I'm back from a sensor maker whose hand-run bonders can't keep up. They need an automatic fine-wire wedge bonder that takes strips from magazines, wires the chips to them by ultrasound and puts the strips back into magazines. I expect 120 machines a year.

**Work**
- Strips are 230 × 70 × 1 mm with eight chips in a row. Gold jobs need 130 °C.
- Wire is 25 µm aluminium or gold on two-inch spools, bore 48.8 mm. They stock 1/16 × 3/4 inch wedges with 45° feed.
- Bond force settable to 1 N, placement within 10 µm, five wires a second on short loops.
- Wires run in every direction, with 20° of overlap beyond a full turn.
- Later they will bond single boards on their own fixtures. These must be seen and bonded over 270 × 320 mm, and the tool must pass over parts 25 mm high.
- At least 30 strips between operator visits. Changing a magazine must not stop bonding.
- Strips travel 940 to 965 mm above the floor (IPC-SMEMA-9851).

**Place**
- Clean room, static-safe, wiped with alcohol.
- Floor space 1.8 × 1.8 m, ceiling 2.5 m, 1,500 kg at most. It enters through a 900 × 2,100 mm doorway, in sections if need be.
- Supplies: 230 V single-phase at 16 A, air at 6 bar, vacuum at -0.8 bar.
- CE marking. A guard that closes by power may push with 75 N at most (ISO 14120).

**Money**
They will pay about €190,000, so works cost should stay under €85,000.

**Our means**
We have our own machining, sheet-metal, welding, electronics and assembly shops. Our usual suppliers cover castings, forgings, stone and ceramics, mouldings, extrusions, grinding, spark erosion, springs, heat treatment and coating.

**Design reasoning**

**What has to move**

Five wires a second leaves 200 ms for two bonds, a loop and a tear, so the moving mass matters first. I could move the work under a fixed head. A 270 × 320 mm board would then sweep 540 × 640 mm, and the heater, vacuum hose and strip guide would travel with it. I keep the work still and move the head.

The head hangs on a gantry with 305 mm of X travel and 410 mm of Y. A ball screw for X, 16 mm thick, 500 mm long and of 10 mm lead, has 25 × 10⁻⁶ kg m² of inertia. That acts like 10 kg on a carriage of about 8 kg. Linear motors avoid it: one on X and one on each Y beam, with optical scales beside them. The cross beam is a 700 × 110 × 140 mm block of 6061. Solid but for the magnet track's bed, it would weigh 28 kg. Five pockets from the rear, with 8 mm ribs between them and 16 mm corners for a stout cutter, bring it to 11 kg. With the carriage at 8 kg and rails, motors, saddles and chain at about 10 kg, Y moves some 29 kg. The peak thrust of 480 N gives 16.6 m/s², and a 2 mm hop takes 2√(0.002/16.6) = 22 ms.

That thrust needs a heavy bed. Mine is 712 × 965 × 380 mm plus four piers, 0.275 m³ in all. In solid cast iron that is nearly 2 t, over the floor limit, and a lighter ribbed casting needs cores, stress relief and milled mounting faces. Mineral casting at 2,400 kg/m³ weighs 660 kg. Granite at 2,900 kg/m³ would weigh 800 kg, and 31 threaded bushes would have to be drilled for and glued in each bed. In the casting, 28 M10 and three M16 inserts are set in the mould, which suits the cost aim at 120 a year. It is poured upside down, and only the pier tops are cut level afterwards.

Two steel beams, 60 mm deep, bridge the 292 mm gap between piers where the strips pass. With 200 N in mid-span they sag 200 × 292³/(48 × 210,000 × 2.09 × 10⁶) = 0.24 µm.

I considered soft mounts under the bed. At 5 Hz, 480 N would rock 800 kg by about 0.6 mm against the strip handlers. So the bed is bolted solid to a welded tube frame, and only the pads of four levelling feet damp the floor.

**A wedge that comes down plumb**

Z is a voice coil with 32 mm of stroke. A spring outlifts the 3.4 kg slide, so the wedge rises if power fails. The price is that at bonding height the spring pushes 52 N against 33 N of weight, and the coil holds the other 19 N, nearly half its continuous rating.

The head turns ±220° in a hollow sleeve on two preloaded angular contact bearings. A spool on the turning head would add inertia. Mine stays on the Z slide, and wire and leads run down the 12 mm bore. A 3:1 toothed belt turns 0.32 N m from the servo into 0.96 N m.

The transducer needs a little compliance to feel touchdown. A hinge 47 mm behind the wedge and 35 mm above its tip would drag the tip 0.1 × 35/47 = 0.07 mm for each 0.1 mm of overtravel, three wire diameters. Two parallel leaves of spring stainless, 0.1 mm thick and 20 mm free, keep the wedge plumb: the sideways shift is 0.6 × 0.1²/20 = 0.0003 mm. Their stiffness is about 0.7 N/mm. A moving coil of 5.6 N/A loads them, so 0.27 A gives 1.5 N.

At 100 kHz half a wave in titanium is about 25 mm. One half wave leaves no room for wire clamp and mounting flange, so I use three, 76 mm over the bolt head, with the flange at the rear node. The clamp rides on a piezo stage along the 45° line of the customer's wedges.

**Strips, magazines and an open door**

One handler that takes each strip back would save floor space, but every strip would have to leave before the next could enter. I put one handler at each end. Each has a fork on a lift and two ledges. One ledge must stay free for the exchange, so two magazines of 20 slots can be loaded.

A small air cylinder pushes the strip out. Its 6 mm bore at 2 bar gives 5.7 N. An empty 1.2 kg magazine on its 160 mm fork tips at 1.2 × 9.81 × 80/110 = 8.6 N, so a jam cannot upset it. A gripper then draws the strip 443 mm to the bond site, and after bonding pushes it into the output magazine. The thrust of its lead screw there has to be worked out and held under the same 8.6 N. Nothing here needs the gantry's speed, so gripper and traverses have lead screws and steppers, and the lifts ball screws with braked motors.

The holder rises 5 mm to meet the strip. About 1,900 mm² of groove at 0.8 bar holds it with 150 N. Two 100 W cartridges heat 0.74 kg of aluminium by 130 K in about 7 minutes, before losses. Four glass-mica posts keep that heat from the lifting cylinder.

A hinged front door would sweep the shelf where tools and microscope stand, so the window drops into the cabinet. A 16 mm cylinder at 4 bar gives 80 N. Less 36 N of window, it closes with 44 N.

**Making and building it**

At 120 a year, moulds for the covers would not pay. The skin is 2 mm DC01, laser-cut, folded at a 2 mm radius, welded and powder-coated. The head cover and belt guard are printed ABS. Most brackets and the Z slide are milled 6061, drawn to come out in few set-ups. The magazine is a sawn extrusion, because milling 20 pairs of slots 240 mm deep would cost far more. Motors, guides, bearings, camera, drives, cylinders, switches and microscope are bought.

Frame, cabinet and shelf are welded and coated first. The bed is lowered in on three eye bolts, with 12 mm clear each side, and bolted from below. Then come indexer, beams, gantry and head, console, hood and window, microscope, electrics, and last the handlers, side covers and rear door.

**Check against the brief**

- **Strip, spool, wedge:** met. The slots are 71 mm wide, the hub suits a 48.8 mm bore, and the horn takes the 1/16 inch shank.
- **130 °C:** the holder is laid out for 150 °C; evenness to be tested.
- **1 N:** met, 1.5 N.
- **10 µm and five wires a second:** to be tested. Drawing in a strip at 80 mm/s adds 5.5 s, and sending out the finished one at least 6 s more.
- **Rotation:** met, 440° against 380°. There is no hard stop; the motor's multi-turn encoder keeps the limit.
- **270 × 320 mm:** met. The camera sits 45 mm ahead of the wedge, so both reach 305 × 365 mm. A board that deep does not fit between the track's rails, so the track must come out to make room for its fixture. At some angles the head's tail hides the camera's view, so it must look before the head turns.
- **25 mm parts:** met, with 30 mm under the raised wedge. Beside a bond, the clamp jaws hang only 5 mm above the tip, so the buyer must tell us how near tall parts stand to the bonds.
- **30 strips:** met, 40.
- **Magazine change:** missed. From an open handler door a hand can reach through the strip passage, so the door stops gantry and gripper, and bonding waits until it is shut. A shutter with its own safety switch must part the ledges from the lift, so that lift, pusher, gripper and gantry run on behind it while the door is open. Its room beside the fork has to be worked out.
- **Strip height:** met, 953 to 965 mm. On feet 100 mm high the strips run at 965 mm, the top of the 940 to 965 mm band, and feet raised further in levelling would take them over it. So 100 mm is the most that these feet reach, and they level downward from it by up to 12 mm: 965 − 12 = 953 mm.
- **Floor space:** met, 1,570 mm wide and about 1,575 mm deep with the microscope parked, inside 1,800 × 1,800 mm.
- **Ceiling:** met, 2,205 mm under 2,500 mm.
- **Mass:** 1,300 kg by estimate, with 1,500 kg allowed, to be weighed.
- **Doorway:** met with handlers and signal tower off, at 820 × 1,912 mm for an opening of 900 × 2,100 mm.
- **Supplies:** a mean 1,200 W draws 5.2 A of the 16 A; inrush to be tested. The window's 4 bar and the pusher's 2 bar lie under the house's 6 bar. The cylinders of gripper and holder are specified at the full 6 bar, so their force at the pressure left behind filter and valves has to be worked out. The holder's grip is reckoned at the house's 0.8 bar of vacuum. The flow of air and vacuum has to be worked out.
- **Closing force:** met, 44 N of the 75 N allowed. In opening, weight adds to thrust, and 4 bar would make 116 N. So the opening side has its own regulator at 1.5 bar, and the cylinder is one that runs from 1.5 bar: 80 × 1.5/4 + 36 = 66 N, which the risk assessment must cover. Smooth running at that pressure has to be tested.
- **CE marking:** to be assessed, including reach through the 118 × 35 mm strip passage. A hand there could meet the running gantry, so the safety relay is set to take the torque off gantry, head and gripper while a handler's door or hatch is open. Only a closed shutter may lift this for the door.
- **Clean room:** to be tested. Panes are antistatic polycarbonate, but the ABS belt guard, the nylon gripper chain and the acetal screw rest are plain plastics within 200 mm of the chips. They must be had in antistatic grades, and the charge near the chips measured. Panes, coating and printed covers still need a wiping trial with alcohol. The electrics box breathes through filters in the rear door. The slots in the cabinet floor would let the computer's air pass unfiltered, so the computer is one that draws it through a filter mat behind its front grille. What its fan blows out still leaves by the rear slots unfiltered, so the particles in it have to be counted. The computer's temperature has to be tested in the closed cabinet.
- **Works cost:** not costed; parts and shop hours must be priced against the €85,000 before release. The mineral-cast bed, folded skin, printed covers and screw-driven handlers serve it.

One service penalty remains: the hood comes off only after the handlers. The side covers draw up past them for access to the gantry.

The model below still lacks the shutter between ledges and lift, and the antistatic grades near the chips. I won't release it before both are in.

design.py (build123d, millimetres) builds the pieces and their assembly, and ends with product, the parts list, where each made piece names the folder of its shop programs. Its other words: bodies: what moves as one, the first standing still; joins: how the copies of a body hold; joints: a tree, each at 0 in the pose drawn; stops: copies that meet at the end of a range; couples: gears, screws, belts and cables; springs: their two ends; cables: drawn only; order: each copy with the way it comes from, and how far; show: about six seconds of the product at work; yearly: how many are made in a year; spec: the ratings, loads, sizes and flows of such a product; drives: what moves each axis; tools: tool points with their payload; harnesses: wires and cables with their ends, holds and runs, cut to length. Part 1 of 10:

FILE: design.py
"""Automatic fine-wire wedge bonder with an input and an output magazine handler."""
import math
from collections import defaultdict, namedtuple
from contextlib import contextmanager

from build123d import *


# ---------------------------------------------------------------- sizes
# Machine frame: x = 0 in the middle, y = 0 on the cabinet's front, z = 0 on the floor.
T = 2  # all skin sheet; the inside bend radius is one thickness
TAPPED_T = 4  # plate that is tapped M4
HALF = 370
INSIDE = HALF - T
TOP = 1912
REAR = 1220
FOOT_W, FOOT_L, FOOT_H = 90, 200, 100
FOOT_X, FOOT_Y = 334, (102, 1118)
SKIRT = FOOT_H + 2  # lower edge of the cabinet

# Frame and bed
TUBE, TUBE_WALL, POST_WALL = 80, 5, 8
RAIL_X = INSIDE - TUBE / 2
LOW_RAIL_Z, HIGH_RAIL_Z = 150, 440
LOW_CROSS_Y, POST_Y = (55, 1170), (300, 1060)
FLOOR_Z, LACING_Y, LACING_H = 192, 130, 16
SEAT, SEAT_X, SEAT_Y, SEAT_BOLT = 130, 280, (325, 1035), 35
SEAT_T, PAD_T = 14, 6
BED_HALF, BED_Y, BED_Z = 356, (235, 1200), (500, 880)
PIER_X, PIER_Y, PIER_Z = 240, ((235, 308), (600, 1045)), 1000
INSERT_D, INSERT_L = 24, 40
LIFTING_X, LIFTING_Y = 180, (545, 1060)  # three eye bolts, evenly about the bed's centre of gravity

# Cabinet front and shelf
SHELF_Y, SHELF_Z, SHELF_BAR_T = (-80, 166), (860, 960), 6
SERVICE_W, SERVICE_Z, SERVICE_TAB_X, SERVICE_TILT = 612, (170, 719), 210, 15
GAP = 2  # round doors and covers
LOCK_Z, GRIP_Z = 668, 548
GRIP_L, GRIP_W = 92, 42
ISOLATOR_AT, KEY_AT, POWER_AT, WRIST_AT = (-268, 783), (218, 781), (289, 768), (-312, 901)
BUTTON_HOLE, LOCK_HOLE = 22.3, 19.2  # IEC 60947-5-1 panel hole; cam lock
DRAWER_W, DRAWER_TOP, DRAWER_BOX, DRAWER_OUT = 316, 906, 296, 150
DRAWER_FLOOR, SLIDE_Y, SLIDE_Z, SLIDE_L, HANGER_T = 866, 35, 884, 200, 3
DESK_X, DESK_Y = 259, 20  # keypad on the left, trackball on the right
DESK_PLATE, DESK_CUT, DESK_STUDS = (172, 148), (146, 122), (158, 100)
TRAY_W, TRAY_Y = 240, (-52, 58)
SHELF_BUSH_AT = (-200, 120)  # the ring light's lead
FIXTURE_AT, FIXTURE_L, FIXTURE_W = (20, -25), 224, 88

# Hood, window, fascia
HOOD_Y, FASCIA_Z, LEAN = 184, 1548, 10
FASCIA_W, FASCIA_H, FASCIA_T, FASCIA_WEB, FASCIA_POCKET, FACET_H = 720, 370, 8, 4, 34, 20
FASCIA_SCREW_X, FASCIA_SCREW_Z = 349, (35, 329)
BROW_Y = HOOD_Y - (TOP - FASCIA_Z) * math.tan(math.radians(LEAN))
SCREEN_W, SCREEN_H, SCREEN_Z = 509, 286, 185  # 23 inch
STOP_AT, USB_X, USB_Z, PILOT_AT = (318, 50), -309, (52, 95), (-305, 305)
COVER_Y, COVER_Z, COVER_TIP = (280, 1120), (1010, 1620), 0.25
COVER_SCREW_Y, HOOD_SCREW_Y = (305, 700, 1095), (260, 1080)
PASSAGE_Y, PASSAGE_Z = (392, 510), (945, 980)  # the track's way through the sides
TOWER_AT, TOWER_D, TOWER_BASE, TOWER_TIER = (-282, 215), 45, 64, 55
WINDOW_Y, WINDOW_DROP, PANE_T = 177, 540, 5
GUIDE_X, GUIDE_L, GUIDE_Z = 330, 584, (668, 1254)
GUIDE_GROOVE, GUIDE_MOUTH, PANE_PLAY = (PANE_T + 1.5, 10), (12, 20), 1.5  # width and depth; width and length; at each edge
GUIDE_SCREW_X, GUIDE_SCREWS, GUIDE_SHIFT, GUIDE_SHIM = GUIDE_X + 20, 230, 6, 2  # the screws stand in slots
BAR_H, BAR_Z = 26, (960, 1546)
RAM_X, RAM_Z, RAM_PLATE_BOLTS = -255, (270, 955), [(-292, 560), (-292, 820)]  # window cylinder
SWITCH_W, SWITCH_D, SWITCH_L, SWITCH_SCREWS, SWITCH_SINK = 26, 25, 50, 34, 16  # guard switches
ACTUATOR_W, ACTUATOR_D, SWITCH_GAP, RAM_CARRIAGE_W = 16, 15, 3, 41
WINDOW_SWITCH_AT, HOOD_LACING_X = (RAM_X - RAM_CARRIAGE_W / 2 - ACTUATOR_D - SWITCH_GAP - SWITCH_D / 2, 200, 906), -240

# Electrics box
WALL_T, BOX_REAR, BOX_TOP, BOX_DOOR_W = TAPPED_T, 1388, 1440, 676
BOX_FRONT, BOX_MID = REAR + WALL_T, (SKIRT + BOX_TOP) / 2
BOX_FLANGE, BOX_SCREW_X = 52, 330
FAN_CUT, FAN_Z = 124, (330, 1250)
BOX_LOCK_X, BOX_HINGES, BOX_PIN_X = -286, 520, BOX_DOOR_W / 2 + 1
REBATE_Y, REBATE_W = BOX_REAR - 18.5, (42, 20)  # the face that carries the gasket; at the sides, at roof and floor
INLET_X, INLET_Y, CONDUIT_D, CONDUIT_SOCKET = (-262.5, 187.5, 137.5), 1260, 32, 26  # mains, air, vacuum
DUCT_Z, DUCT_L, DUCT_W, DUCT_H, DUCT_PITCH = (445, BOX_MID, 1020, 1280), 550, 60, 80, 25
UPRIGHT_Z, UPRIGHT_L, UPRIGHT_W = 800, 1050, 40
UPRIGHT_X = (DUCT_L + UPRIGHT_W) / 2
DRIVES_Z, AIR_Z = 605, 312.5
WAY_X, WAY_Z, BED_WAY, WALL_WAY = 266, (225, 1385), (-212.5, 910), (96, 60, 12)  # through the wall; width, height, corner
WALL_WAYS = [(x, z) for x in (-WAY_X, WAY_X) for z in WAY_Z] + [BED_WAY]
BED_TRAY_X = -202  # beside the rear left pier
TIE_HOLE, TIE_HOLES, LANE = 4.5, 9.5, 19  # a cable tie goes through two holes; bundles side by side

# Gantry
TRACK_Y, TRACK_Z = 440, 965  # board line height of IPC-SMEMA-9851, with the feet at their highest
HEAD_X, HEAD_Y, HEAD_Z = 100, TRACK_Y, 990  # the wedge's tip
X_TRAVEL, Y_TRAVEL, Z_RANGE, P_TURN = 305, 410, (-26, 6), 440
BEAM_L, BEAM_MID, BEAM_TOP, LAND = 780, 640, 1060, 12
BEAM_BOLTS = [(x, y) for x in (274, 318) for y in (-368, 368)] + [(318, 0)]
Y_TAPE_X, Y_RAIL_X, Y_MOTOR_X = 248, 276, 326
Y_RAIL_L, Y_TRACK_L, Y_BLOCKS, Y_STOP = 620, 576, 65, 296
MOTOR_H, SADDLE_T, BUFFER_SHOULDER = 40, 12, 23
GANTRY_Y = HEAD_Y + 150
CROSS_L, CROSS_D, CROSS_Z, CROSS_FLOOR, TRACK_BED = 700, 110, (1112, 1252), -25, 64
CROSS_MID = sum(CROSS_Z) / 2
X_RAIL_L, X_TRACK_L, X_RAILS, X_BLOCKS, X_STOP = 460, 480, 51, 38, 244
CHAIN_X, CHAIN_R, CHAIN_POST_Y, CHAIN_FIXED_Y, CHAIN_MOVING_Y, CHAIN_BEND_Y = 300, 100, 1120, 700, GANTRY_Y + 15, 480
CHAIN_Z = CROSS_Z[1] + 1 + 2 * CHAIN_R  # underside of the upper run
CHAIN_W, CHAIN_H, CHAIN_FEET, TRAY_H = 73, 35, 87, 12
CHAIN_FLOOR = 2.3  # cables lie so far off their carrier where they enter a chain
X_CHAIN_R, X_CHAIN_BEND, X_CHAIN_FIXED, X_CHAIN_MOVING = 75, -81, 32, HEAD_X - 10  # behind the cross beam
X_CHAIN_Y, X_TRAY_Z = GANTRY_Y + 96, 1162
Guide = namedtuple("Guide", "wide high pitch screw sink top gap block long steel along apart deep")
GUIDE_15 = Guide(15, 15, 60, 4, 5.3, 28, 4.3, 34, 61.4, 39.4, 26, 26, 5)
GUIDE_12 = Guide(12, 8, 25, 3, 4.5, 13, 3, 27, 34.7, 21.7, 15, 20, 3.5)

# Head frame: the origin is the wedge's tip
CARRIAGE_Y, Z_SLIDE_Y, Z_SLIDE_Z = (55, 67), (32, 42), (104, 250)
Z_RAIL_X, Z_RAIL_L, Z_BLOCK_Z, Z_STOP_Z, Z_BUFFER_D = 28, 150, (150, 225), 128, 10
CAP_Z, COIL_Y, DECK_X, DECK_Z = (358, 366), 29, (-70, 84), (200, 208)
COIL_LEAD, SLEEVE_LEAD_Z, HEAD_PLUG_AT, HEAD_LEADS_AT = -14, 100, (-10, 46), (-14, 64)
SPRING_AT, SPRING_Z, SPRING_D, SPRING_WIRE, SPRING_COILS, SPRING_FREE = (-60, 22), 124, 13, 1.2, 26, 160
HOUSING_W, HOUSING_FRONT, HOUSING_Z, SLEEVE_D, BELT_Z = 60, -24, (104, 176), 20, 187.5
SPACER_Z, PRELOAD = (HOUSING_Z[0] + 7, HOUSING_Z[1] - 7), 0.01
HEAD_PILOT_D, HEAD_PILOT_H, TUBE_BUSH_D, TUBE_BUSH_Z = 18, 3, 13, (93.5, 97.5)
Belt = namedtuple("Belt", "pitch wide tooth cord")  # round teeth; cord: the pitch line over the pulley's tips
P_BELT, LIFT_BELT = Belt(3, 9, 1.9, 0.38), Belt(2, 6, 1.2, 0.25)
P_TEETH, P_MOTOR_TEETH, P_CENTRES, P_TEETH_Z, SLEEVE_TOP = 45, 15, 48.9, (BELT_Z - 5, BELT_Z + 5), 198
P_TAKE_UP, P_MOTOR_BOLTS = 4, 46  # the travel in the motor's slots, and its bolt circle
GUARD_T, GUARD_SCREW_Y, GUARD_SCREW_Z = 2, (-14, 8), 160
CAMERA_Y, SPOOL_AT, SUPPLY_Y, FEED_TUBE_Z = -45, (-4, 277), (-32, -26), 228
HEAD_PLATE_Z, HORN_Z, NODE_Y, PIEZO_T, ELECTRODE_T, BACK_MASS_L = (80, 88), 16, (58, 60), 2, 0.3, 4
HORN_CONE, FLANGE_EARS = (3, 46), (19, 6)  # the ears' screws: apart, and over the horn's axis
EAR_DOWELS, LUG_T, COLUMN_AT, COLUMN_SCREWS, COLUMN_DOWELS = 26, 4.5, (17.5, 50.5), 7, 16
CHEEK_X, CHEEK_SCREW_Y, CHEEK_PIVOT_Y, ECCENTRIC_Y, ECCENTRIC_D, THROW = -17, (15, 27), 34, 6.5, 5, 0.15
FLEXURE_X, FLEXURE_Y, FLEXURE_Z, FLEXURE_T, FLEXURE_GRIP = (-19, 13), (40, 54), (35.5, 61.6), 0.1, 6  # two level leaves; z of their undersides
ROCKER_Z, ROCKER_RANGE = (26, 30), (-0.6, 0.4)
FORCE_Y, SENSOR_AT, FEED_AT, FEED_ANGLE, JAW_AT = 70, (18, 66), (17, 47), 45, (7, 28)
JAW_SCREW_AT, JAW_SPRING_D, JAW_SPRING_WIRE, JAW_SPRING_COILS, JAW_SPRING_FREE, JAW_SPRING_L = (7, 21), 3, 0.3, 6, 6, 4.5
JAW_OPENS = 0.12
MAGNET_D, POLE_D, POT_BORE, POT_D, COIL_TURNS, COIL_GAP, MAGNET_SEAT, POT_PILOT = 18, 19, 24, 29, 230, 0.4, 0.5, 1.5
ROCKER_STOP_AT = (19, 57.5, ROCKER_Z[1] + ROCKER_RANGE[1])
HAIRPIN_X, HAIRPIN_Z, NOZZLE_AT, SLACK_AT, END_ROD_AT = -36, (224, 230, 288), (-42, 296), (-52, 255), (-24, 238)
SLACK_Y, SLACK_GAP = -19, 3  # the slack curve's plane before the supply plate, and the sensor's face from it
JET_Y, JET_PORT_Y, FUNNEL_Z, FUNNEL_H = (-44, SUPPLY_Y[0]), -37.5, HEAD_PLATE_Z[1] - HEAD_PILOT_H, 8
# Bent guides of the wire: corners of the centre line, diameter, bend radius, bore
HAIRPIN = [(0, y, HAIRPIN_Z[k]) for y, k in ((6, 1), (SLACK_Y + 2.2, 1), (SLACK_Y + 2.2, 2), (SLACK_Y - 2.2, 2), (SLACK_Y - 2.2, 0), (6, 0))], 1.5, 2, 0
FEED_TUBE = [(0, JET_Y[1] - 2, 0), (0, 0, 0), (0, 0, FUNNEL_Z + FUNNEL_H - 2 - FEED_TUBE_Z)], 3, 12, 2
WIRE_TUBE = [(0, 0, FUNNEL_Z + 2), (0, 0, 75), (0, 31, 44), (0, 31, 31), (0, 22, 22)], 1.6, 8, 1.2

# Indexer
STRIP_L, STRIP_W, STRIP_T = 230, 70, 1
INDEXER_Y, INDEXER_Z = (310, 590), 892
INDEXER_EARTH = (-142, 445, INDEXER_Z)
INDEXER_BOLTS = [(x, y) for x in (-250, 250) for y in (440, 565)]
FRONT_RAIL_Y, REAR_RAIL_Y, TRACK_L, RAIL_POST_X = (409, 413), (471, 479), 728, (-340, -170, 170, 340)
GRIPPER_Y, GRIPPER_TRAVEL, GRIPPER_RAIL_L, JAW_L, JAW_T, JAW_RAM_Y = 386, 560, 640, 212, 4, 384.5
INDEX_SCREW_AT, INDEX_MOTOR_X, REST_X, INDEX_SCREW_L = (347, 914), -316, 314, 636
BRACKET_FOOT_T, HOSE_ARM_AT, BARRIER_D, BARRIER_H = 6, (-14, 361), 10, 6
HOLDER_Y, HOLDER_W, VACUUM_AT, CHIP_PITCH = 442, 54, (75, 12), 26
GROOVE_H, FLARE, FLARE_L, JAW_GUIDES = 1.5, 2, 16, 40
HOSE_CHAIN_Y, HOSE_CHAIN_R, HOSE_CHAIN_H, HOSE_CHAIN_BEND, HOSE_CHAIN_FIXED, HOSE_CHAIN_MOVING = 322, 25, 15, -133, 55, 40
HOSE_ARM_Z = INDEXER_Z + 2 * HOSE_CHAIN_R + HOSE_CHAIN_H + 1

# Handlers; x as on the right one
HANDLER_X, HANDLER_Y, HANDLER_Z = (374, 735), (125, 1100), (408, 1488)
HANDLER_IN = (HANDLER_X[0] + T, HANDLER_X[1] - T)
HANDLER_MID = sum(HANDLER_X) / 2
EAVE_Z, RIDGE_Y, LID_Z, BEVEL = 1336, 263, 1468, 42
LID_SCREW_Y = (RIDGE_Y + 22, HANDLER_Y[1] - 18)
APRON = [(112, 754), (155, 620), (155, HANDLER_Z[0])]  # nose, knee, foot
APRON_KEY = (701, 60)  # x, and down from the nose
DOOR_X, DOOR_Z, DOOR_W, DOOR_H = 554, 1045, 322, 576
DOOR_PANE, DOOR_PANE_X, DOOR_GRIP_X, DOOR_HINGES = (210, 476), 14, -126, 203
SIDE_PANE_T, DOOR_SWITCH_Z, DOOR_PIN_X = 3, 950, DOOR_W / 2 + 1  # the switch lies between the two magazines' ways
DOOR_SWITCH_X, DOOR_STOP_AT, DOOR_STOP_L, SWITCH_BLOCK_D = 29.5, (31, 38), 22, 25  # from the inner wall, and over the switch's middle
HATCH_Y, HATCH_Z, HATCH_W, HATCH_H = 612, 910, 212, 290
HATCH_PIN, HATCH_HINGES = HATCH_W / 2 + 0.5, 100
POD_W, POD_Y, POD_Z, POD_KNEE, POD_LEAN = 50, (165, 490), (762, 1058), 848, 35
POD_BUTTONS, POD_POSTS = (72, 120, 170), [(260, 800), (460, 800), (380, 1025)]
POD_RIDGE = POD_Y[0] + (POD_Z[1] - POD_KNEE) * math.tan(math.radians(POD_LEAN))
HANGER_BOLTS, CONDUIT_Z, POD_LACING_AT = [(450, 820), (950, 820)], 500, (350, 725)
# Lift frame: x = 0 in the magazine's middle
LIFT_X, LIFT_BASE_Z, COLUMN_Y, COLUMN_TOP = 510, 422, 560, 1200
COLUMN_FOOT = LIFT_BASE_Z + GUIDE_15.top + 12
SHAFT_X, SHAFT_D, LIFT_CENTRES, STEADY_Z, CIRCLIP_GROOVE, NEMA_23 = 65, 20, 110, 700, (12, 13.1), 47.14
TRAVERSE_X, TRAVERSE_RAIL_L, TRAVERSE_SCREW_AT, TRAVERSE_MOTOR_Y = 70, 318, (34, 478), 670
MAGAZINE_L, MAGAZINE_W, MAGAZINE_H, SLOTS, SLOT_PITCH, FIRST_SLOT = 240, 78, 130, 20, 5, 15
FORK_Z = TRACK_Z - FIRST_SLOT - 10 * SLOT_PITCH  # the eleventh slot is at the track
RACK_X, RACK_Y, LEDGE_Z, STOP_BAR_Y = 122, (215, 385), (780, 1043), 251
NEST_Y, NEST_LIPS = 306, (4, 9)  # a magazine's place on the ledges, where the fork stays 5 behind the stop bar; before and behind it
LIFT_RANGE, TRAVERSE_RANGE, PUSH = (-140, 160), (-190, 0), 75
OVER_LEDGE = LEDGE_Z[0] + NEST_LIPS[1] + 3 - FORK_Z  # the lift's height for setting a magazine down
FORK_SENSOR_Z = 1055  # sees a magazine on the fork over the carriage, before its first slot is at the track
PUSHER_X, PUSHER_W, PUSHER_GUIDES, YOKE_X, YOKE_W, FINGER_T, PUSHER_SWITCH_X = -655, 34, 15, (2, 8), 30, 6, (-92, -17)  # the cylinder's nose, and from it

# Microscope
SCOPE_AT, ARM_L, ARM_HEADING = (-90, 105), 220, -115
ARM_ROOT, ARM_Z, TILT_Z = (25, 55), (78, 108), 170  # above the shelf
SCOPE_HEADING, SCOPE_TILT, OPTIC_Z = 25, 34, 128
SWING, SWIVEL, TILT, FOCUS = (-5, 115), (-55, 140), (-10, 14), (-15, 15)  # at 108, -43 and 9 it is in focus on the strip
PIVOT_D, STOP_R = 16, 12.5
STEM_R = PIVOT_D / 2 - 0.03

WHITE, CREAM, BLACK = "#e2e3e8 paint", "#e8e7e3 paint", "#17181a paint"
DC01, S235, ALU, STAINLESS = "steel DC01", "mild steel S235", "aluminium 6061-T6", "stainless steel 304"
TINTED, ANODISED = "#30363c clear", "#17181a anodised"
UP, DOWN, FRONT, BACK, LEFT, RIGHT = (0, 0, 1), (0, 0, -1), (0, -1, 0), (0, 1, 0), (-1, 0, 0), (1, 0, 0)
WAY = {"X": RIGHT, "Y": BACK, "Z": UP}
HANDS = {-1: "left", 1: "right"}
ADD, CUT = Mode.ADD, Mode.SUBTRACT
LEAD_IN, PRESS, BEARING_FIT = 0.6, 0.02, 0.01  # chamfer of seats and pivots; interference of dowels and bushes, and of ball bearings
# thread: pitch, clearance hole, cap head, counterbore, key
METRIC = {2: (0.4, 2.4, 3.8, 4.4, 1.5), 3: (0.5, 3.4, 5.5, 6.5, 2.5), 4: (0.7, 4.5, 7, 8, 3), 5: (0.8, 5.5, 8.5, 10, 4),
          6: (1, 6.6, 10, 11, 5), 8: (1.25, 9, 13, 15, 6), 10: (1.5, 11, 16, 18, 8), 16: (2, 17.5, 24, 26, 14)}

# ---------------------------------------------------------------- features
# Across an axis the two coordinates are X: (y, z), Y: (x, z), Z: (x, y). A span is (from, to), or a width about 0.


def ends(span):
    return (min(span), max(span)) if isinstance(span, tuple) else (-span / 2, span / 2)


def about(middle, width):
    return middle - width / 2, middle + width / 2


def spot(axis, uv, w):
    u, v = uv[:2]
    return Vector({"X": (w, u, v), "Y": (u, w, v), "Z": (u, v, w)}[axis])


def across(axis, at):
    return {"X": Plane.YZ.offset(at), "Y": Plane.XZ.offset(-at), "Z": Plane.XY.offset(at)}[axis]


def polar(r, angle):
    return r * math.cos(math.radians(angle)), r * math.sin(math.radians(angle))


def row(count, pitch, middle=0):
    return [middle + (k - (count - 1) / 2) * pitch for k in range(count)]


def grid(xs, ys, zs):
    xs, ys, zs = (v if isinstance(v, (tuple, list)) else [v] for v in (xs, ys, zs))
    return [(x, y, z) for x in xs for y in ys for z in zs]


def oblong(u, v, r=0):
    (u0, u1), (v0, v1) = ends(u), ends(v)
    return [(u0, v0, r), (u1, v0, r), (u1, v1, r), (u0, v1, r)]


def sketch(plane, outline):
    """A polygon; a third number rounds its corner."""
    with BuildSketch(plane) as face:
        Polygon(*[corner[:2] for corner in outline], align=None)
        for u, v, *r in outline:
            if r and r[0]:
                fillet(face.vertices().sort_by_distance((u, v, 0))[0], r[0])
    return face.sketch


def plate(axis, outline, span, mode=ADD):
    low, high = ends(span)
    extrude(sketch(across(axis, low), outline), high - low, dir=WAY[axis], mode=mode)


def block(x, y, z, mode=ADD):
    spans = [ends(s) for s in (x, y, z)]
    with Locations(tuple((a + b) / 2 for a, b in spans)):
        Box(*(b - a for a, b in spans), mode=mode)


def rod(axis, d, span, at=(0, 0), mode=ADD):
    """A cylinder at one place or at each of a list."""
    low, high = ends(span)
    with Locations(*[Plane(spot(axis, uv, (low + high) / 2), z_dir=WAY[axis]) for uv in (at if isinstance(at, list) else [at])]):
        Cylinder(d / 2, high - low, mode=mode)


def bore(axis, d, span, at=(0, 0)):
    rod(axis, d, span, at, CUT)


def slots(axis, wide, travel, span, places):
    """Slotted holes that lie along the first coordinate."""
    low, high = ends(span)
    with BuildSketch(across(axis, low)) as holes, Locations(*places):
        SlotCenterToCenter(travel, wide)
    extrude(holes.sketch, high - low, dir=WAY[axis], mode=CUT)


def blind_hole(axis, d, floor, mouth, at=(0, 0)):
    """A drilled hole that ends in the drill's point."""
    turned(axis, [(0, floor + math.copysign(0.3 * d, floor - mouth)), (d / 2, floor), (d / 2, mouth), (0, mouth)], at, CUT)


def seat_bore(axis, d, floor, mouth, at=(0, 0)):
    """A bore that fits, with a lead-in at its mouth."""
    turned(axis, [(0, floor), (d / 2, floor), (d / 2, mouth - math.copysign(LEAD_IN, mouth - floor)), (d / 2 + LEAD_IN, mouth), (0, mouth)], at, CUT)


def hexagon(axis, flats, span, at=(0, 0), mode=ADD):
    plate(axis, [(at[0] + u, at[1] + v) for u, v in (polar(flats / math.sqrt(3), 60 * k) for k in range(6))], span, mode)


def turned(axis, profile, at=(0, 0), mode=ADD):
    """Revolves (radius, place along the axis)."""
    centre, way = spot(axis, at, 0), Vector(WAY[axis])
    out = Vector(BACK if axis == "X" else RIGHT)
    revolve(sketch(Plane(centre, out, out.cross(way)), profile), Axis(centre, way), mode=mode)


def bent_section(path, t):
    """The section of a sheet that lies to the left of a path, with its bend radii."""
    points = [Vector(*p) for p in path]
    ways = [(b - a).normalized() for a, b in zip(points, points[1:])]
    near, far = [], []
    for p, a, b in zip(points, ways[:1] + ways, ways + ways[-1:]):
        q = p + Vector(-a.Y - b.Y, a.X + b.X) * (t / (1 + a.dot(b)))
        turn = a.cross(b).Z
        radii = (0, 0) if abs(turn) < 1e-9 else (2 * t, t) if turn > 0 else (t, 2 * t)
        near.append((p.X, p.Y, radii[0]))
        far.append((q.X, q.Y, radii[1]))
    return near + far[::-1]


def folded(axis, path, span, t=T):
    plate(axis, bent_section(path, t), span)


def panel(axis, outline, face, inward, flanges, t=T):
    """A sheet with its outer face at `face`, and flanges folded square toward `inward` (1 or -1 along the axis).
    The outline runs anticlockwise over the flanges' outsides. flanges: {edge: height, or (height, short of its start, short of its end)}."""
    plate(axis, outline, (face, face + inward * t))
    rise, lips = Vector(WAY[axis]) * inward, []
    for k, flange in flanges.items():
        corners = [2.25 * t * ((k + step) % len(outline) in flanges) for step in (-1, 1)]
        high, first, last = flange if isinstance(flange, tuple) else (flange, *corners)
        a, b = Vector(*outline[k][:2]), Vector(*outline[(k + 1) % len(outline)][:2])
        long, way = (b - a).length, (b - a).normalized()
        side = Vector(-way.Y, way.X)
        notches = [(first - t if first > 4 * t else -1, long - last + t if last > 4 * t else long + 1, 2 * t)]
        notches += [(first - t, first, 2.5 * t)] * (first > 4 * t) + [(long - last, long - last + t, 2.5 * t)] * (last > 4 * t)  # bend reliefs
        for start, end, deep in notches:
            plate(axis, [tuple(a + way * u + side * v)[:2] for u, v, _ in oblong((start, end), (-1, deep))], (face, face + inward * t), CUT)
        lips.append((spot(axis, tuple(a + way * first), face), spot(axis, tuple(side), 0), spot(axis, tuple(way), 0), high, long - first - last))
    for root, side, way, high, long in lips:
        extrude(sketch(Plane(root, side, side.cross(rise)), bent_section([(0, high), (0, 0), (3 * t, 0)], t)), long, dir=way)


def box_tube(axis, length, u=TUBE, v=TUBE, wall=TUBE_WALL, corner=2):
    plate(axis, oblong(u, v, corner * wall), length)
    plate(axis, oblong(u - 2 * wall, v - 2 * wall, (corner - 1) * wall), length, CUT)


def bent_rod(points, d, radius, inner=0):
    with BuildLine() as path:
        FilletPolyline(*points, radius=radius)
    with BuildSketch(Plane(points[0], z_dir=Vector(points[1]) - Vector(points[0]))) as section:
        Circle(d / 2)
        if inner:
            Circle(inner / 2, mode=CUT)
    sweep(section.sketch, path.wire())


def stop_groove(plane, first, last):
    """The arc in which a 3 mm stop pin runs."""
    with BuildSketch(plane) as groove:
        with BuildLine(mode=Mode.PRIVATE) as middle:
            CenterArc((0, 0), STOP_R, first, last - first)
        SlotArc(middle.wire(), 3.1)
    extrude(groove.sketch, 3.5, both=True, mode=CUT)


def pitch_d(teeth, belt):
    return belt.pitch * teeth / math.pi


def tooth_gaps(teeth, belt):
    return [polar(pitch_d(teeth, belt) / 2 - 0.2 * belt.pitch, 360 * k / teeth) for k in range(teeth)]


def belt_teeth(teeth, belt, span):
    rod("Z", pitch_d(teeth, belt) - 2 * belt.cord - 0.01, span)
    bore("Z", belt.tooth, span, tooth_gaps(teeth, belt))


# A screw's hole in a piece's own coordinates. tap: the thread, or 0 for a clearance hole; head: (diameter, depth) of a counterbore, depth 0 for a countersink.
ScrewHole = namedtuple("ScrewHole", "at along d depth tap head")
HOLES = defaultdict(list)


def drill(name):
    """Cuts the holes of all screws that the fitting list, further down, leads through or into this piece."""
    cutters = []
    for hole in HOLES[name]:
        mouth = Plane(hole.at, z_dir=hole.along)
        r = hole.d / 2
        profile = [(r, 0), (r, hole.depth), (0, hole.depth)]
        if hole.tap and "folder" in PIECES[name]:
            pitch = METRIC[hole.tap][0]
            core, floor = r - pitch / 2, hole.depth + 1.5 * pitch
            profile[2:] = [(core, hole.depth), (core, floor), (0, floor + 0.6 * core)]  # the tap drill and its point
        if hole.head:
            wide, deep = hole.head[0] / 2, hole.head[1]
            profile[:1] = [(wide, 0), (wide, deep), (r, deep)] if deep else [(wide, 0), (r, wide - r)]
        section = Face(Wire.make_polygon([mouth.from_local_coords((u, 0, w)) for u, w in [(0, 0), *profile]]))
        cutters.append(Solid.revolve(section, 360, Axis(hole.at, hole.along)))
    add(cutters, mode=CUT)


def handed(hand):
    if hand < 0:
        mirror(about=Plane.YZ, mode=Mode.REPLACE)


PIECES = {}


def title(make):
    return make.__name__[5:].replace("_", " ").capitalize()


def made(material, finish, **more):
    def enter(make):
        PIECES[title(make)] = {"folder": make.__name__[5:], "material": material, "finish": finish, **more}
        return make
    return enter


def bought(what, material, finish, grams, **more):
    def enter(make):
        PIECES[title(make)] = {"bought": what, "material": material, "finish": finish, "grams": grams, **more}
        return make
    return enter


def standard(what):
    def enter(make):
        PIECES[title(make)] = {"bought": what}
        return make
    return enter


# Where a lead, plug or hose meets a piece, in its own coordinates. out: the way that it leaves; row: from the first pole onward.
Socket = namedtuple("Socket", "by at out row poles pitch", defaults=(None, 1, 0))
SOCKETS = {}
MOUTHS = {"RJ45": (12, 11, 12), "USB-A": (12.5, 5, 9), "USB-B": (8.5, 8, 9), "HDMI": (14, 4.6, 7), "C13": (24, 17, 17), "D-sub": (17, 8.5, 6)}  # width, height, depth
CONTACTS = {"RJ45": ((8, 3), [(0, 4)]), "C13": ((2, 4), [(-7, -2), (0, 2), (7, -2)]), "D-sub": ((14, 5.5), [(0, 0)])}  # section and places; IEC 60603-7, 60320 C14, 60807-3


def wired(**sockets):
    def enter(make):
        SOCKETS[title(make)] = sockets
        return make
    return enter


def lead(at, out):
    return Socket("lead", at, out)


def terminals(poles, pitch, at, out, along=RIGHT):
    return Socket("ferrule", at, out, along, poles, pitch)


def pluggable(poles, pitch, at, out, along=UP):
    return Socket(f"pluggable {pitch} {poles}", at, out, along, poles, pitch)


def poles_of(socket):
    return [tuple(Vector(socket.at) + Vector(socket.row) * u) for u in row(socket.poles, socket.pitch)]


def cut_sockets(name):
    for socket in SOCKETS[name].values():
        kind = socket.by.split()[0]
        if kind == "ferrule":
            with Locations(*[Plane(pole, socket.row, socket.out) for pole in poles_of(socket)]):
                Box(min(0.7 * socket.pitch, 6), 5, 12, mode=CUT)
        elif kind == "M8":
            with Locations(Plane(socket.at, z_dir=socket.out)):
                Cylinder(4, 14, mode=CUT)
        elif kind in MOUTHS or kind == "pluggable":
            wide, high, deep = MOUTHS.get(kind, (socket.poles * socket.pitch + 1, 8, 7))
            with Locations(Plane(socket.at, socket.row, socket.out)):
                Box(wide, high, 2 * deep, mode=CUT)
                if kind in CONTACTS:
                    with Locations(*[(u, v, -deep / 2 - 1) for u, v in CONTACTS[kind][1]]):
                        Box(*CONTACTS[kind][0], deep - 2)


def thread(d, pitch, start, end, male=False):
    return {"male": male, "d": d, "pitch": pitch, "from": list(start), "to": list(end)}


# ---------------------------------------------------------------- standard parts
SCREW_KINDS = {"Cap": "ISO4762", "Button": "ISO7380", "Sunk": "ISO10642", "Set": "ISO4026", "Stainless": "ISO4762"}


def make_screw(kind, d, length):
    pitch, _, head, _, key = METRIC[d]
    r = d / 2
    tip = [(0, -length), (r - 0.6 * pitch, -length), (r, 0.6 * pitch - length)]
    top, key, crown = {"Cap": (d, key, [(r, 0), (head / 2, 0), (head / 2, 0.9 * d), (head / 2 - 0.1 * d, d)]),
                       "Button": (0.55 * d, 0.62 * d, [(r, 0), (0.95 * d, 0), (0.95 * d, 0.08 * d), (0.8 * d, 0.33 * d), (0.42 * d, 0.55 * d)]),
                       "Sunk": (0, 0.62 * d, [(r, -0.62 * d), (1.12 * d, 0)]),
                       "Set": (0, 0.48 * d, [(r, 0)])}[kind]
    with BuildPart() as screw:
        turned("Z", tip + crown + [(0, top)])
        hexagon("Z", key, (top - 0.45 * d, top), mode=CUT)
    return screw.part


@standard("ISO4032 M2")
def make_jaw_nut():
    return thin_nut(2, 4, 1.6)


@standard("ISO4032 M4")
def make_motor_nut():
    return thin_nut(4, 7, 3.2)


@standard("ISO4032 M3")
def make_nut():
    return thin_nut(3, 5.5, 2.4)


CLINCH = {"Clinch nut": (5, 6.4, 8.7), "Small clinch nut": (4, 5.4, 7.9)}  # thread, shank, body


def clinch_nut(d, shank, body):
    with BuildPart() as nut:
        turned("Z", [(d / 2, -0.9), (shank / 2, -0.9), (shank / 2, 0), (body / 2, 0), (body / 2, 2), (d / 2, 2)])
    return nut.part


@standard("CLINCH M5")
def make_clinch_nut():
    return clinch_nut(*CLINCH["Clinch nut"])


@standard("CLINCH M4")
def make_small_clinch_nut():
    return clinch_nut(*CLINCH["Small clinch nut"])


@bought("earthing weld stud M5 x 12 with contact flange 13, steel 4.8, copper plated", "mild steel", "copper", 3, threads=[thread(5, 0.8, (0, 0, 2), (0, 0, 12), True)])
@wired(ring=Socket("ring M5", (0, 0, 1), RIGHT, UP))
def make_earth_stud():  # its flange is masked in coating, and is the ring terminal's contact face
    with BuildPart() as stud:
        turned("Z", [(0, 0), (6.5, 0), (6.5, 1), (2.5, 1), (2.5, 11.5), (2, 12), (0, 12)])
    return stud.part


@bought("serrated flange nut M5, class 8, zinc plated, DIN 6923", "steel", "zinc steel", 1.8, threads=[thread(5, 0.8, (0, 0, 0), (0, 0, 5))])
def make_earth_nut():
    with BuildPart() as nut:
        turned("Z", [(0, 0), (5.9, 0), (5.9, 1), (3.9, 2), (0, 2)])
        hexagon("Z", 8, (0, 5))
        bore("Z", 5, (0, 5))
    return nut.part


@bought("push-in elbow M5 with flow control, 4 mm tube, swivelling, 10 bar", "brass", "nickel", 7, threads=[thread(5, 0.8, (0, 0, 0), (0, 0, -4), True)])
@wired(lead=Socket("fitting", (17, 0, 9), RIGHT))
def make_air_elbow():
    with BuildPart() as elbow:
        hexagon("Z", 8, (0, 4))
        turned("Z", [(0, -4), (2.5, -4), (2.5, 4), (4.8, 4), (4.8, 14), (2.5, 14), (2.5, 18), (0, 18)])
        rod("X", 9, (0, 17), (0, 9))
        bore("Z", 2.5, (-4, 11))
        turned("X", [(0, 0), (1.1, 0), (1.1, 6), (2, 6), (2, 17), (0, 17)], (0, 9), CUT)
    return elbow.part


@bought("all-metal straight push-in fitting M5 for 4 mm hose, FKM seal, vacuum to 10 bar, to 200 C", "brass", "nickel", 4, threads=[thread(5, 0.8, (0, 0, 0), (0, 0, -4), True)])
@wired(lead=Socket("fitting", (0, 0, 14), UP))
def make_air_fitting():
    with BuildPart() as fitting:
        hexagon("Z", 9, (0, 14))
        rod("Z", 5, (-4, 0))
        bore("Z", 2.5, (-4, 14))
        bore("Z", 4, (3, 14))
    return fitting.part


HOME_SENSOR = "inductive sensor M8 x 50, non-flush, factor 1, 6 mm on steel and aluminium, PNP 24 V, with lead and lock nut"


@bought(HOME_SENSOR, "brass", "nickel", 15, threads=[thread(8, 1, (0, 0, -4), (0, 0, -48), True)])
@wired(lead=lead((0, 0, -50), DOWN))
def make_home_sensor():  # z = 0 is the face that senses
    with BuildPart() as sensor:
        turned("Z", [(0, 0), (3.25, 0), (3.25, -4), (4, -4), (4, -48), (3, -48), (3, -50), (0, -50)])
    return sensor.part


@bought(HOME_SENSOR, "brass", "nickel", 3, threads=[thread(8, 1, (0, 0, 0), (0, 0, 4))])
def make_home_sensor_nut():
    return thin_nut(8, 13, 4)


@bought("screw-in optical sensor M8 x 40 with hexagon collar and background suppression, 2 to 150 mm, PNP 24 V, with lead", "brass", "nickel", 15, threads=[thread(8, 1, (0, 0, 0), (0, 0, -7.5), True)])
@wired(lead=lead((0, 0, -40), DOWN))
def make_magazine_sensor():
    with BuildPart() as sensor:
        turned("Z", [(0, 0), (4, 0), (4, -38), (3, -38), (3, -40), (0, -40)])
        hexagon("Z", 12, (-11.5, -7.5))
    return sensor.part


@bought("miniature optical sensor 22 x 12 x 8, convergent beam, 5 to 30 mm, PNP 24 V, with lead", "PBT-GF30", "black plastic", 6)
@wired(lead=lead((0, -11, 4), FRONT))
def make_strip_sensor():  # looks up between track and magazine: no lift moves while a strip lies across
    with BuildPart() as sensor:
        plate("Z", oblong(12, 22, 1), (0, 8))
        rod("Y", 5, (11, 11.5), (0, 4))
        rod("Z", 3, (-T, 0), (0, -7))  # locating peg
        drill("Strip sensor")
    return sensor.part


@bought("magnetic cylinder switch 22 x 6 x 5, PNP 24 V, with lead", "PA6", "black plastic", 3)
@wired(lead=lead((11, 0, 2.5), RIGHT))
def make_cylinder_switch():
    with BuildPart() as switch:
        plate("Z", oblong(22, 6, 1), (0, 5))
        drill("Cylinder switch")
    return switch.part


def ring(outer, inner, span):
    with BuildPart() as plain:
        rod("Z", outer, span)
        bore("Z", inner, span)
    return plain.part


def dowel(d, length):
    with BuildPart() as pin:
        rod("Z", d, (0, length))
    return pin.part


@standard("ISO2338 2x6")
def make_head_dowel():
    return dowel(2, 6)


@standard("ISO2338 3x8")
def make_stop_pin():
    return dowel(3, 8)


@bought("hardened dowel pin 6 m6 x 30", "bearing steel", "ground steel", 6.6)
def make_z_stop_pin():  # ISO 8734
    return dowel(6, 30)


@bought("polyurethane buffer bush 6 x 10 x 5, 90 Shore A", "rubber", "black rubber", 0.3)
def make_z_buffer():  # takes the 0.4 J with which the spring throws the slide up when the power fails
    return ring(Z_BUFFER_D, 6, (25, 30))


@standard("ISO2338 6x16")
def make_dowel():
    return dowel(6, 16)


@standard("ISO2338 6x32")
def make_traverse_stop():
    return dowel(6, 32)


def thin_nut(d, flats, high):
    with BuildPart() as nut:
        hexagon("Z", flats, (0, high))
        bore("Z", d, (0, high))
    return nut.part


def rail_holes(guide, length):
    return row(int((length - 20) // guide.pitch) + 1, guide.pitch)


def rail_section(guide, play=0):
    w, n, h = guide.wide / 2 + play, 0.38 * guide.wide + play, guide.high
    half = [(w, -play), (w, 0.45 * h), (n, 0.58 * h), (n, 0.68 * h), (w, 0.8 * h), (w, h + play)]
    return half + [(-u, v) for u, v in half[::-1]]


def profile_rail(guide, length):
    with BuildPart() as rail:
        plate("X", rail_section(guide), length)
        with Locations(*grid(rail_holes(guide, length), 0, guide.high)):
            CounterBoreHole(guide.screw / 2 + 0.25, guide.wide / 4, guide.sink)
    return rail.part


def rail_block(guide, name):
    with BuildPart() as runner:
        block(guide.steel, guide.block, (guide.gap, guide.top))
        block(guide.long, guide.block - 1, (guide.gap, guide.top - 1))  # end caps and wipers
        plate("X", rail_section(guide, 0.05), guide.long, CUT)
        if guide is GUIDE_15:
            end = guide.long / 2
            turned("X", [(0, end), (2.5, end), (2.5, end + 1.5), (1.5, end + 2.5), (2.2, end + 4), (1.2, end + 5.5), (0, end + 5.5)], (9, 22))  # grease nipple
        drill(name)
    return runner.part


RAIL_15 = "profile rail and carriage 15, standard, cut to length, 11.4 kN"
RAIL_12 = "profile rail and carriage miniature 12, standard, 150 long, 2.84 kN"


@bought(RAIL_15, "bearing steel", "ground steel", 180)
def make_rail_block():
    return rail_block(GUIDE_15, "Rail block")


# ---------------------------------------------------------------- frame, feet and bed
WEDGE_MOUNT = "levelling wedge mount 200 x 90, 88 to 100 high, drawn at 100, with damping pads, 2000 kg"


@bought(WEDGE_MOUNT, "cast iron", "#d9d9d6 paint", 8500)
def make_foot():
    with BuildPart() as foot:
        plate("Z", oblong(FOOT_W, FOOT_L, 4), (8, FOOT_H - 6))
        for end in ends(FOOT_L):
            block(FOOT_W, about(end, 30), about(52, 14), CUT)  # the wedge's way
        rod("Y", 34, (-FOOT_L / 2 - 2, 0), (0, 54))
        hexagon("Y", 19, (-FOOT_L / 2 - 12, 0), (0, 54))  # levelling screw
        drill("Foot")
    return foot.part


def foot_pad(span, name):
    with BuildPart() as pad:
        plate("Z", oblong(FOOT_W, FOOT_L, 4), span)
        drill(name)
    return pad.part


@bought(WEDGE_MOUNT, "rubber NBR", "#8a4038 rubber", 160)
def make_foot_sole():
    return foot_pad((0, 8), "Foot sole")


@bought(WEDGE_MOUNT, "rubber NBR", "#8a4038 rubber", 120)
def make_foot_pad():
    return foot_pad((FOOT_H - 6, FOOT_H), "Foot pad")


@made(S235, WHITE)
def make_foot_plate():
    with BuildPart() as pad:
        plate("Z", oblong(66, FOOT_L - 10, 5), (0, 10))
        drill("Foot plate")
    return pad.part


@made(S235, WHITE)
def make_base_rail():
    with BuildPart() as tube:
        box_tube("Y", REAR - 12)
        drill("Base rail")
    return tube.part


@made(S235, WHITE)
def make_top_rail():
    with BuildPart() as tube:
        box_tube("Y", POST_Y[1] - POST_Y[0] + TUBE)
    return tube.part


@made(S235, WHITE)
def make_cross_rail():
    with BuildPart() as tube:
        box_tube("X", 2 * RAIL_X - TUBE)
        bore("Z", 6, (-TUBE, 0))  # vent for welding
    return tube.part


@made(S235, WHITE)
def make_frame_post():
    with BuildPart() as tube:
        box_tube("Z", HIGH_RAIL_Z - LOW_RAIL_Z - TUBE, wall=POST_WALL)
        drill("Frame post")
    return tube.part


@made(S235, WHITE)
def make_bed_seat():
    with BuildPart() as seat:
        plate("Z", oblong(SEAT, SEAT, 8), (0, SEAT_T))
        drill("Bed seat")
    return seat.part


@made(S235, "zinc steel")
def make_bed_pad():  # the bed is bolted solid to the frame, and the feet's pads damp both
    with BuildPart() as pad:
        plate("Z", oblong(SEAT - 10, SEAT - 10, 8), (0, PAD_T))
        drill("Bed pad")
    return pad.part


LIFTING_OUTSIDE = [(0, -80), (17, -80), (17, -68), (13, -68), (13, -24), (17, -24), (17, 0), (0, 0)]
LIFTING_POINTS = grid(ends(2 * LIFTING_X), LIFTING_Y[0], BED_Z[1]) + [(0, LIFTING_Y[1], BED_Z[1])]
BED_BOLTS = grid((SEAT_BOLT - SEAT_X, SEAT_X - SEAT_BOLT), (SEAT_Y[0] + SEAT_BOLT, SEAT_Y[1] - SEAT_BOLT), BED_Z[0])
# mouth of each cast-in insert, and the way that it faces
INSERTS = ([(p, DOWN) for p in BED_BOLTS]
           + [((hand * x, BEAM_MID + y, PIER_Z), UP) for hand in HANDS for x, y in BEAM_BOLTS]
           + [((x, y, BED_Z[1]), UP) for x, y in INDEXER_BOLTS]
           + [(p, UP) for p in grid((-CHAIN_X, CHAIN_X), about(CHAIN_POST_Y, 80), BED_Z[1])]
           + [((hand * BED_HALF, y, z), (hand, 0, 0)) for hand in HANDS for y, z in HANGER_BOLTS]
           + [((x, BED_Y[0], z), FRONT) for x, z in RAM_PLATE_BOLTS])
INSERT_OUTSIDE = [(0, -INSERT_L), (INSERT_D / 2, -INSERT_L), (INSERT_D / 2, -32), (9, -32), (9, -14), (INSERT_D / 2, -14), (INSERT_D / 2, 0), (0, 0)]


@made("mineral cast", "#55585c paint")
def make_bed():
    with BuildPart() as room:
        turned("Z", INSERT_OUTSIDE)
    with BuildPart() as bed:
        plate("Z", oblong(2 * BED_HALF, BED_Y, 12), BED_Z)
        for hand in HANDS:
            for span in PIER_Y:
                plate("Z", oblong((hand * PIER_X, hand * BED_HALF), span, 12), (BED_Z[1], PIER_Z))
        for x, y, z in LIFTING_POINTS:
            turned("Z", [(r, z + w) for r, w in LIFTING_OUTSIDE], (x, y), CUT)
        with Locations(*[Plane(mouth, z_dir=way) for mouth, way in INSERTS]):
            add(room.part, mode=CUT)
    return bed.part


@made("free-cutting steel 11SMnPb30", "steel")
def make_lifting_insert():  # takes an eye bolt M16 for 700 kg, by which the bed is lowered between the cabinet's sides
    with BuildPart() as insert:
        turned("Z", LIFTING_OUTSIDE)
        drill("Lifting insert")
    return insert.part


@made("free-cutting steel 11SMnPb30", "steel")
def make_bed_insert():
    with BuildPart() as insert:
        turned("Z", INSERT_OUTSIDE)
        drill("Bed insert")
    return insert.part


# ---------------------------------------------------------------- cabinet and shelf
def cabinet_side(hand):
    with BuildPart() as side:
        outline = [(0, SKIRT), (REAR, SKIRT), (REAR, SHELF_Z[1]), (SHELF_Y[0], SHELF_Z[1], 2 * T), (SHELF_Y[0], SHELF_Z[0], 2 * T), (0, SHELF_Z[0])]
        panel("X", outline, HALF, -1, {1: BOX_FLANGE})
        plate("X", oblong(PASSAGE_Y, PASSAGE_Z, 4), (INSIDE, HALF), CUT)
        bore("X", 31, (INSIDE, HALF), HANGER_BOLTS)
        handed(hand)
        drill(f"Cabinet side {HANDS[hand]}")
    return side.part


@made(DC01, WHITE)
def make_cabinet_side_left():
    return cabinet_side(-1)


@made(DC01, WHITE)
def make_cabinet_side_right():
    return cabinet_side(1)

@made(DC01, WHITE)
def make_cabinet_front():
    with BuildPart() as front:
        panel("Y", oblong(2 * INSIDE, (SKIRT, SHELF_Z[0])), 0, 1, {2: 25})
        plate("Y", oblong(SERVICE_W + 2 * GAP, (SERVICE_Z[0] - GAP, SERVICE_Z[1] + GAP), 1), (0, T), CUT)
        for hand in HANDS:
            block(about(hand * SERVICE_TAB_X, 24), (0, T), (SERVICE_Z[0] - GAP, SERVICE_Z[0]))  # the service panel stands on these
        bore("Y", BUTTON_HOLE, (0, T), [ISOLATOR_AT, KEY_AT, POWER_AT])
    return front.part


@made(DC01, WHITE)
def make_service_panel():
    with BuildPart() as cover:
        panel("Y", oblong(SERVICE_W, SERVICE_Z), 0, 1, {1: (15, 30, 0), 3: (15, 0, 30)})
        plate("Y", oblong(GRIP_L - 6, about(GRIP_Z, GRIP_W - 6), 2), (0, T), CUT)
        bore("Y", LOCK_HOLE, (0, T), (0, LOCK_Z))
    return cover.part


@made(DC01, WHITE)
def make_panel_hook():  # drops behind the opening's lower edge, and bears on the cross rail when the panel is tipped out
    with BuildPart() as hook:
        plate("Y", oblong(30, (-43, 40), 3), (T, 2 * T))
    return hook.part


@made(S235, WHITE)
def make_hook_keeper():
    with BuildPart() as keeper:
        rod("X", 10, 2 * SERVICE_TAB_X + 50)
    return keeper.part


@made(DC01, WHITE)
def make_panel_stop():  # the service panel's side flange shuts against it
    edge = SERVICE_W / 2
    with BuildPart() as stop:
        folded("Z", [(edge - 6, 15), (edge + 6, 15), (edge + 6, T), (edge + 28, T)], SERVICE_Z[1] - SERVICE_Z[0] - 80)
    return stop.part


@made(DC01, WHITE)
def make_cabinet_floor():
    with BuildPart() as floor:
        panel("Z", oblong(2 * RAIL_X - TUBE, (LOW_CROSS_Y[0] + 45, LOW_CROSS_Y[1] - 45)), FLOOR_Z, -1, {1: 35, 3: 35})
        with BuildSketch(across("Z", FLOOR_Z)):
            with Locations((40, 220), (40, 900)), GridLocations(18, 95, 16, 2):
                SlotOverall(80, 8, rotation=90)  # air to and from the computer
        extrude(amount=-T, mode=CUT)
        drill("Cabinet floor")
    return floor.part


def lacing_bar(length):
    half = [(length / 2 - 32, LACING_H - T), (length / 2 - 18, 0), (length / 2, 0)]
    with BuildPart() as bar:
        folded("Y", [(-x, z) for x, z in half[::-1]] + half, 12)
    return bar.part


@made(DC01, WHITE)
def make_lacing_bar():  # cables are tied along it
    return lacing_bar(400)


@made(DC01, WHITE)
def make_long_lacing_bar():
    return lacing_bar(700)


@made(DC01, WHITE)
def make_shelf():
    (front, back), (low, high) = SHELF_Y, SHELF_Z
    with BuildPart() as shelf:
        folded("X", [(back, high - 20), (back, high), (front, high), (front, low), (20, low)], 2 * INSIDE)
        block(DRAWER_W + 2 * GAP, (front, 20), (low, DRAWER_TOP + GAP), CUT)
        plate("Z", oblong(TRAY_W, TRAY_Y, 1), (high - T, high), CUT)
        for hand in HANDS:
            plate("Z", oblong(about(hand * DESK_X, DESK_CUT[0]), about(DESK_Y, DESK_CUT[1]), 3), (high - T, high), CUT)
            bore("Z", 3.4, (high - T, high), grid(about(hand * DESK_X, DESK_STUDS[0]), about(DESK_Y, DESK_STUDS[1]), 0))
        bore("Y", 8.2, (front, front + T), WRIST_AT)
        bore("Z", 9.5, (high - T, high), SHELF_BUSH_AT)
        drill("Shelf")
    return shelf.part


@bought("snap-in strain relief bush for 3.5 mm cable, hole 9.5", "PA6", "black plastic", 1)
def make_shelf_bush():
    with BuildPart() as bush:
        turned("Z", [(1.75, 4), (5, 4), (6, 0), (4.7, 0), (4.7, -T), (5.1, -T), (4.2, -7), (1.75, -7)])
        block(12, 1.5, (-7, 0), CUT)
    return bush.part


@made(S235, WHITE)
def make_sill():
    with BuildPart() as sill:
        plate("X", oblong(25, (0, 6), 1), 2 * INSIDE)
    return sill.part


@made(S235, WHITE)
def make_shelf_bar():  # under the microscope's foot, so that the shelf bears a hand that leans on it
    with BuildPart() as bar:
        block(DRAWER_W - 44, about(SCOPE_AT[1], 70), (-SHELF_BAR_T, 0))
        drill("Shelf bar")
    return bar.part


@made(DC01, WHITE)
def make_tool_tray():
    with BuildPart() as tray:
        panel("Z", oblong(TRAY_W + 2 * T, (TRAY_Y[0] - T, TRAY_Y[1] + T)), 0, 1, dict.fromkeys(range(4), 12))
    return tray.part


@made("rubber NBR", "#26282c rubber")
def make_tray_mat():
    with BuildPart() as mat:
        plate("Z", oblong(TRAY_W - 2 * T, (TRAY_Y[0] + T, TRAY_Y[1] - T), 2), (0, 6))
    return mat.part


@made(DC01, WHITE)
def make_drawer_hanger():
    with BuildPart() as hanger:
        folded("Y", [(HANGER_T, -16), (HANGER_T, SHELF_Z[1] - T - SLIDE_Z), (-20, SHELF_Z[1] - T - SLIDE_Z)], SLIDE_L, HANGER_T)
        drill("Drawer hanger")
    return hanger.part


@made(DC01, WHITE)
def make_drawer():
    with BuildPart() as drawer:
        panel("Z", oblong(DRAWER_BOX, (SHELF_Y[0] + T, 140)), DRAWER_FLOOR, 1, dict.fromkeys(range(4), 32))
        drill("Drawer")
    return drawer.part


@made(DC01, WHITE)
def make_drawer_front():
    with BuildPart() as front:
        plate("Y", oblong(DRAWER_W, (SHELF_Z[0], DRAWER_TOP), 1), (SHELF_Y[0], SHELF_Y[0] + T))
    return front.part


DRAWER_SLIDE = "ball bearing drawer slide 27 x 10 x 200 with hold-in detent, travel 150"


@bought(DRAWER_SLIDE, "steel", "zinc steel", 110)
def make_slide_channel():
    with BuildPart() as channel:
        block((-9, 0), SLIDE_L, 27)
        block((-8, -1.5), SLIDE_L, 24, CUT)
        block((-9, -8), SLIDE_L, 18, CUT)
        drill("Slide channel")
    return channel.part


@bought(DRAWER_SLIDE, "steel", "zinc steel", 80)
def make_slide_runner():
    with BuildPart() as runner:
        block((-10, -4), SLIDE_L, 16)
        block((-7.9, -1.6), SLIDE_L, 23.8)  # with its ball cages
        block((-8.5, 0), SLIDE_L, 12, CUT)
        drill("Slide runner")
    return runner.part


@bought("compact USB keyboard 282 x 132", "ABS", "dark grey plastic", 400)
@wired(lead=lead((100, 66, 8), BACK))
def make_keyboard():
    with BuildPart() as keyboard:
        plate("Z", oblong(282, 132, 5), (0, 14))
        with Locations((0, 0, 17)), GridLocations(18, 19, 15, 6):
            Box(15, 16, 6)
    return keyboard.part


DESK_THREADS = [thread(3, 0.5, (x, y, 0), (x, y, -8), True) for x, y, _ in grid(ends(DESK_STUDS[0]), ends(DESK_STUDS[1]), 0)]
KEYPAD, TRACKBALL = "panel keypad, 30 round keys, USB, 172 x 148", "panel trackball 38 mm with three keys, USB, 172 x 148"


def desk_unit(deep, keys):
    plate("Z", oblong(*DESK_PLATE, 4), (0, 1.5))
    plate("Z", oblong(DESK_CUT[0] - 4, DESK_CUT[1] - 4, 4), (-deep, 0))
    rod("Z", 3, (-8, 0), [t["from"] for t in DESK_THREADS])
    rod("Z", 16, (1.5, 3.5), keys)


@bought(KEYPAD, STAINLESS, "#8a8887 paint", 520, threads=DESK_THREADS)
@wired(usb=Socket("USB-B", (-45, 40, -20), DOWN, RIGHT))
def make_keypad():
    with BuildPart() as keypad:
        desk_unit(20, grid(row(6, 25), row(5, 25), 0))
        cut_sockets("Keypad")
    return keypad.part


BALL_AT, BALL_R = (0, 5, -6), 19


@bought(TRACKBALL, STAINLESS, "#b9b8bc paint", 560, threads=DESK_THREADS)
@wired(usb=Socket("USB-B", (45, 40, -34), DOWN, RIGHT))
def make_trackball():
    with BuildPart() as case:
        desk_unit(34, [polar(44, a) for a in (10, 90, 170)])
        turned("Z", [(0, 1.5), (27, 1.5), (24, 4.5), (0, 4.5)], BALL_AT)
        with Locations(BALL_AT):
            Sphere(BALL_R + 0.05, mode=CUT)
        cut_sockets("Trackball")
    return case.part


@bought(TRACKBALL, "bakelite", "black plastic", 45)
def make_trackball_ball():
    with BuildPart() as ball:
        Sphere(BALL_R)
    return ball.part


FIXTURE_POSTS = grid(ends(FIXTURE_L - 24), ends(FIXTURE_W - 20), 20)


def fixture_plate(name, posts=()):
    with BuildPart() as half:
        plate("Z", oblong(FIXTURE_L, FIXTURE_W, 3), (0, 20))
        plate("Z", oblong(FIXTURE_L - 50, FIXTURE_W - 36, 6), (14, 20), CUT)  # nest for a substrate
        if posts:
            rod("Z", 14, (20, 29), posts)
        drill(name)
    return half.part


@made(ALU, "#b8303a anodised")
def make_fixture_base():
    return fixture_plate("Fixture base", FIXTURE_POSTS)


@made(ALU, "#b8303a anodised")
def make_fixture_top():
    return fixture_plate("Fixture top")
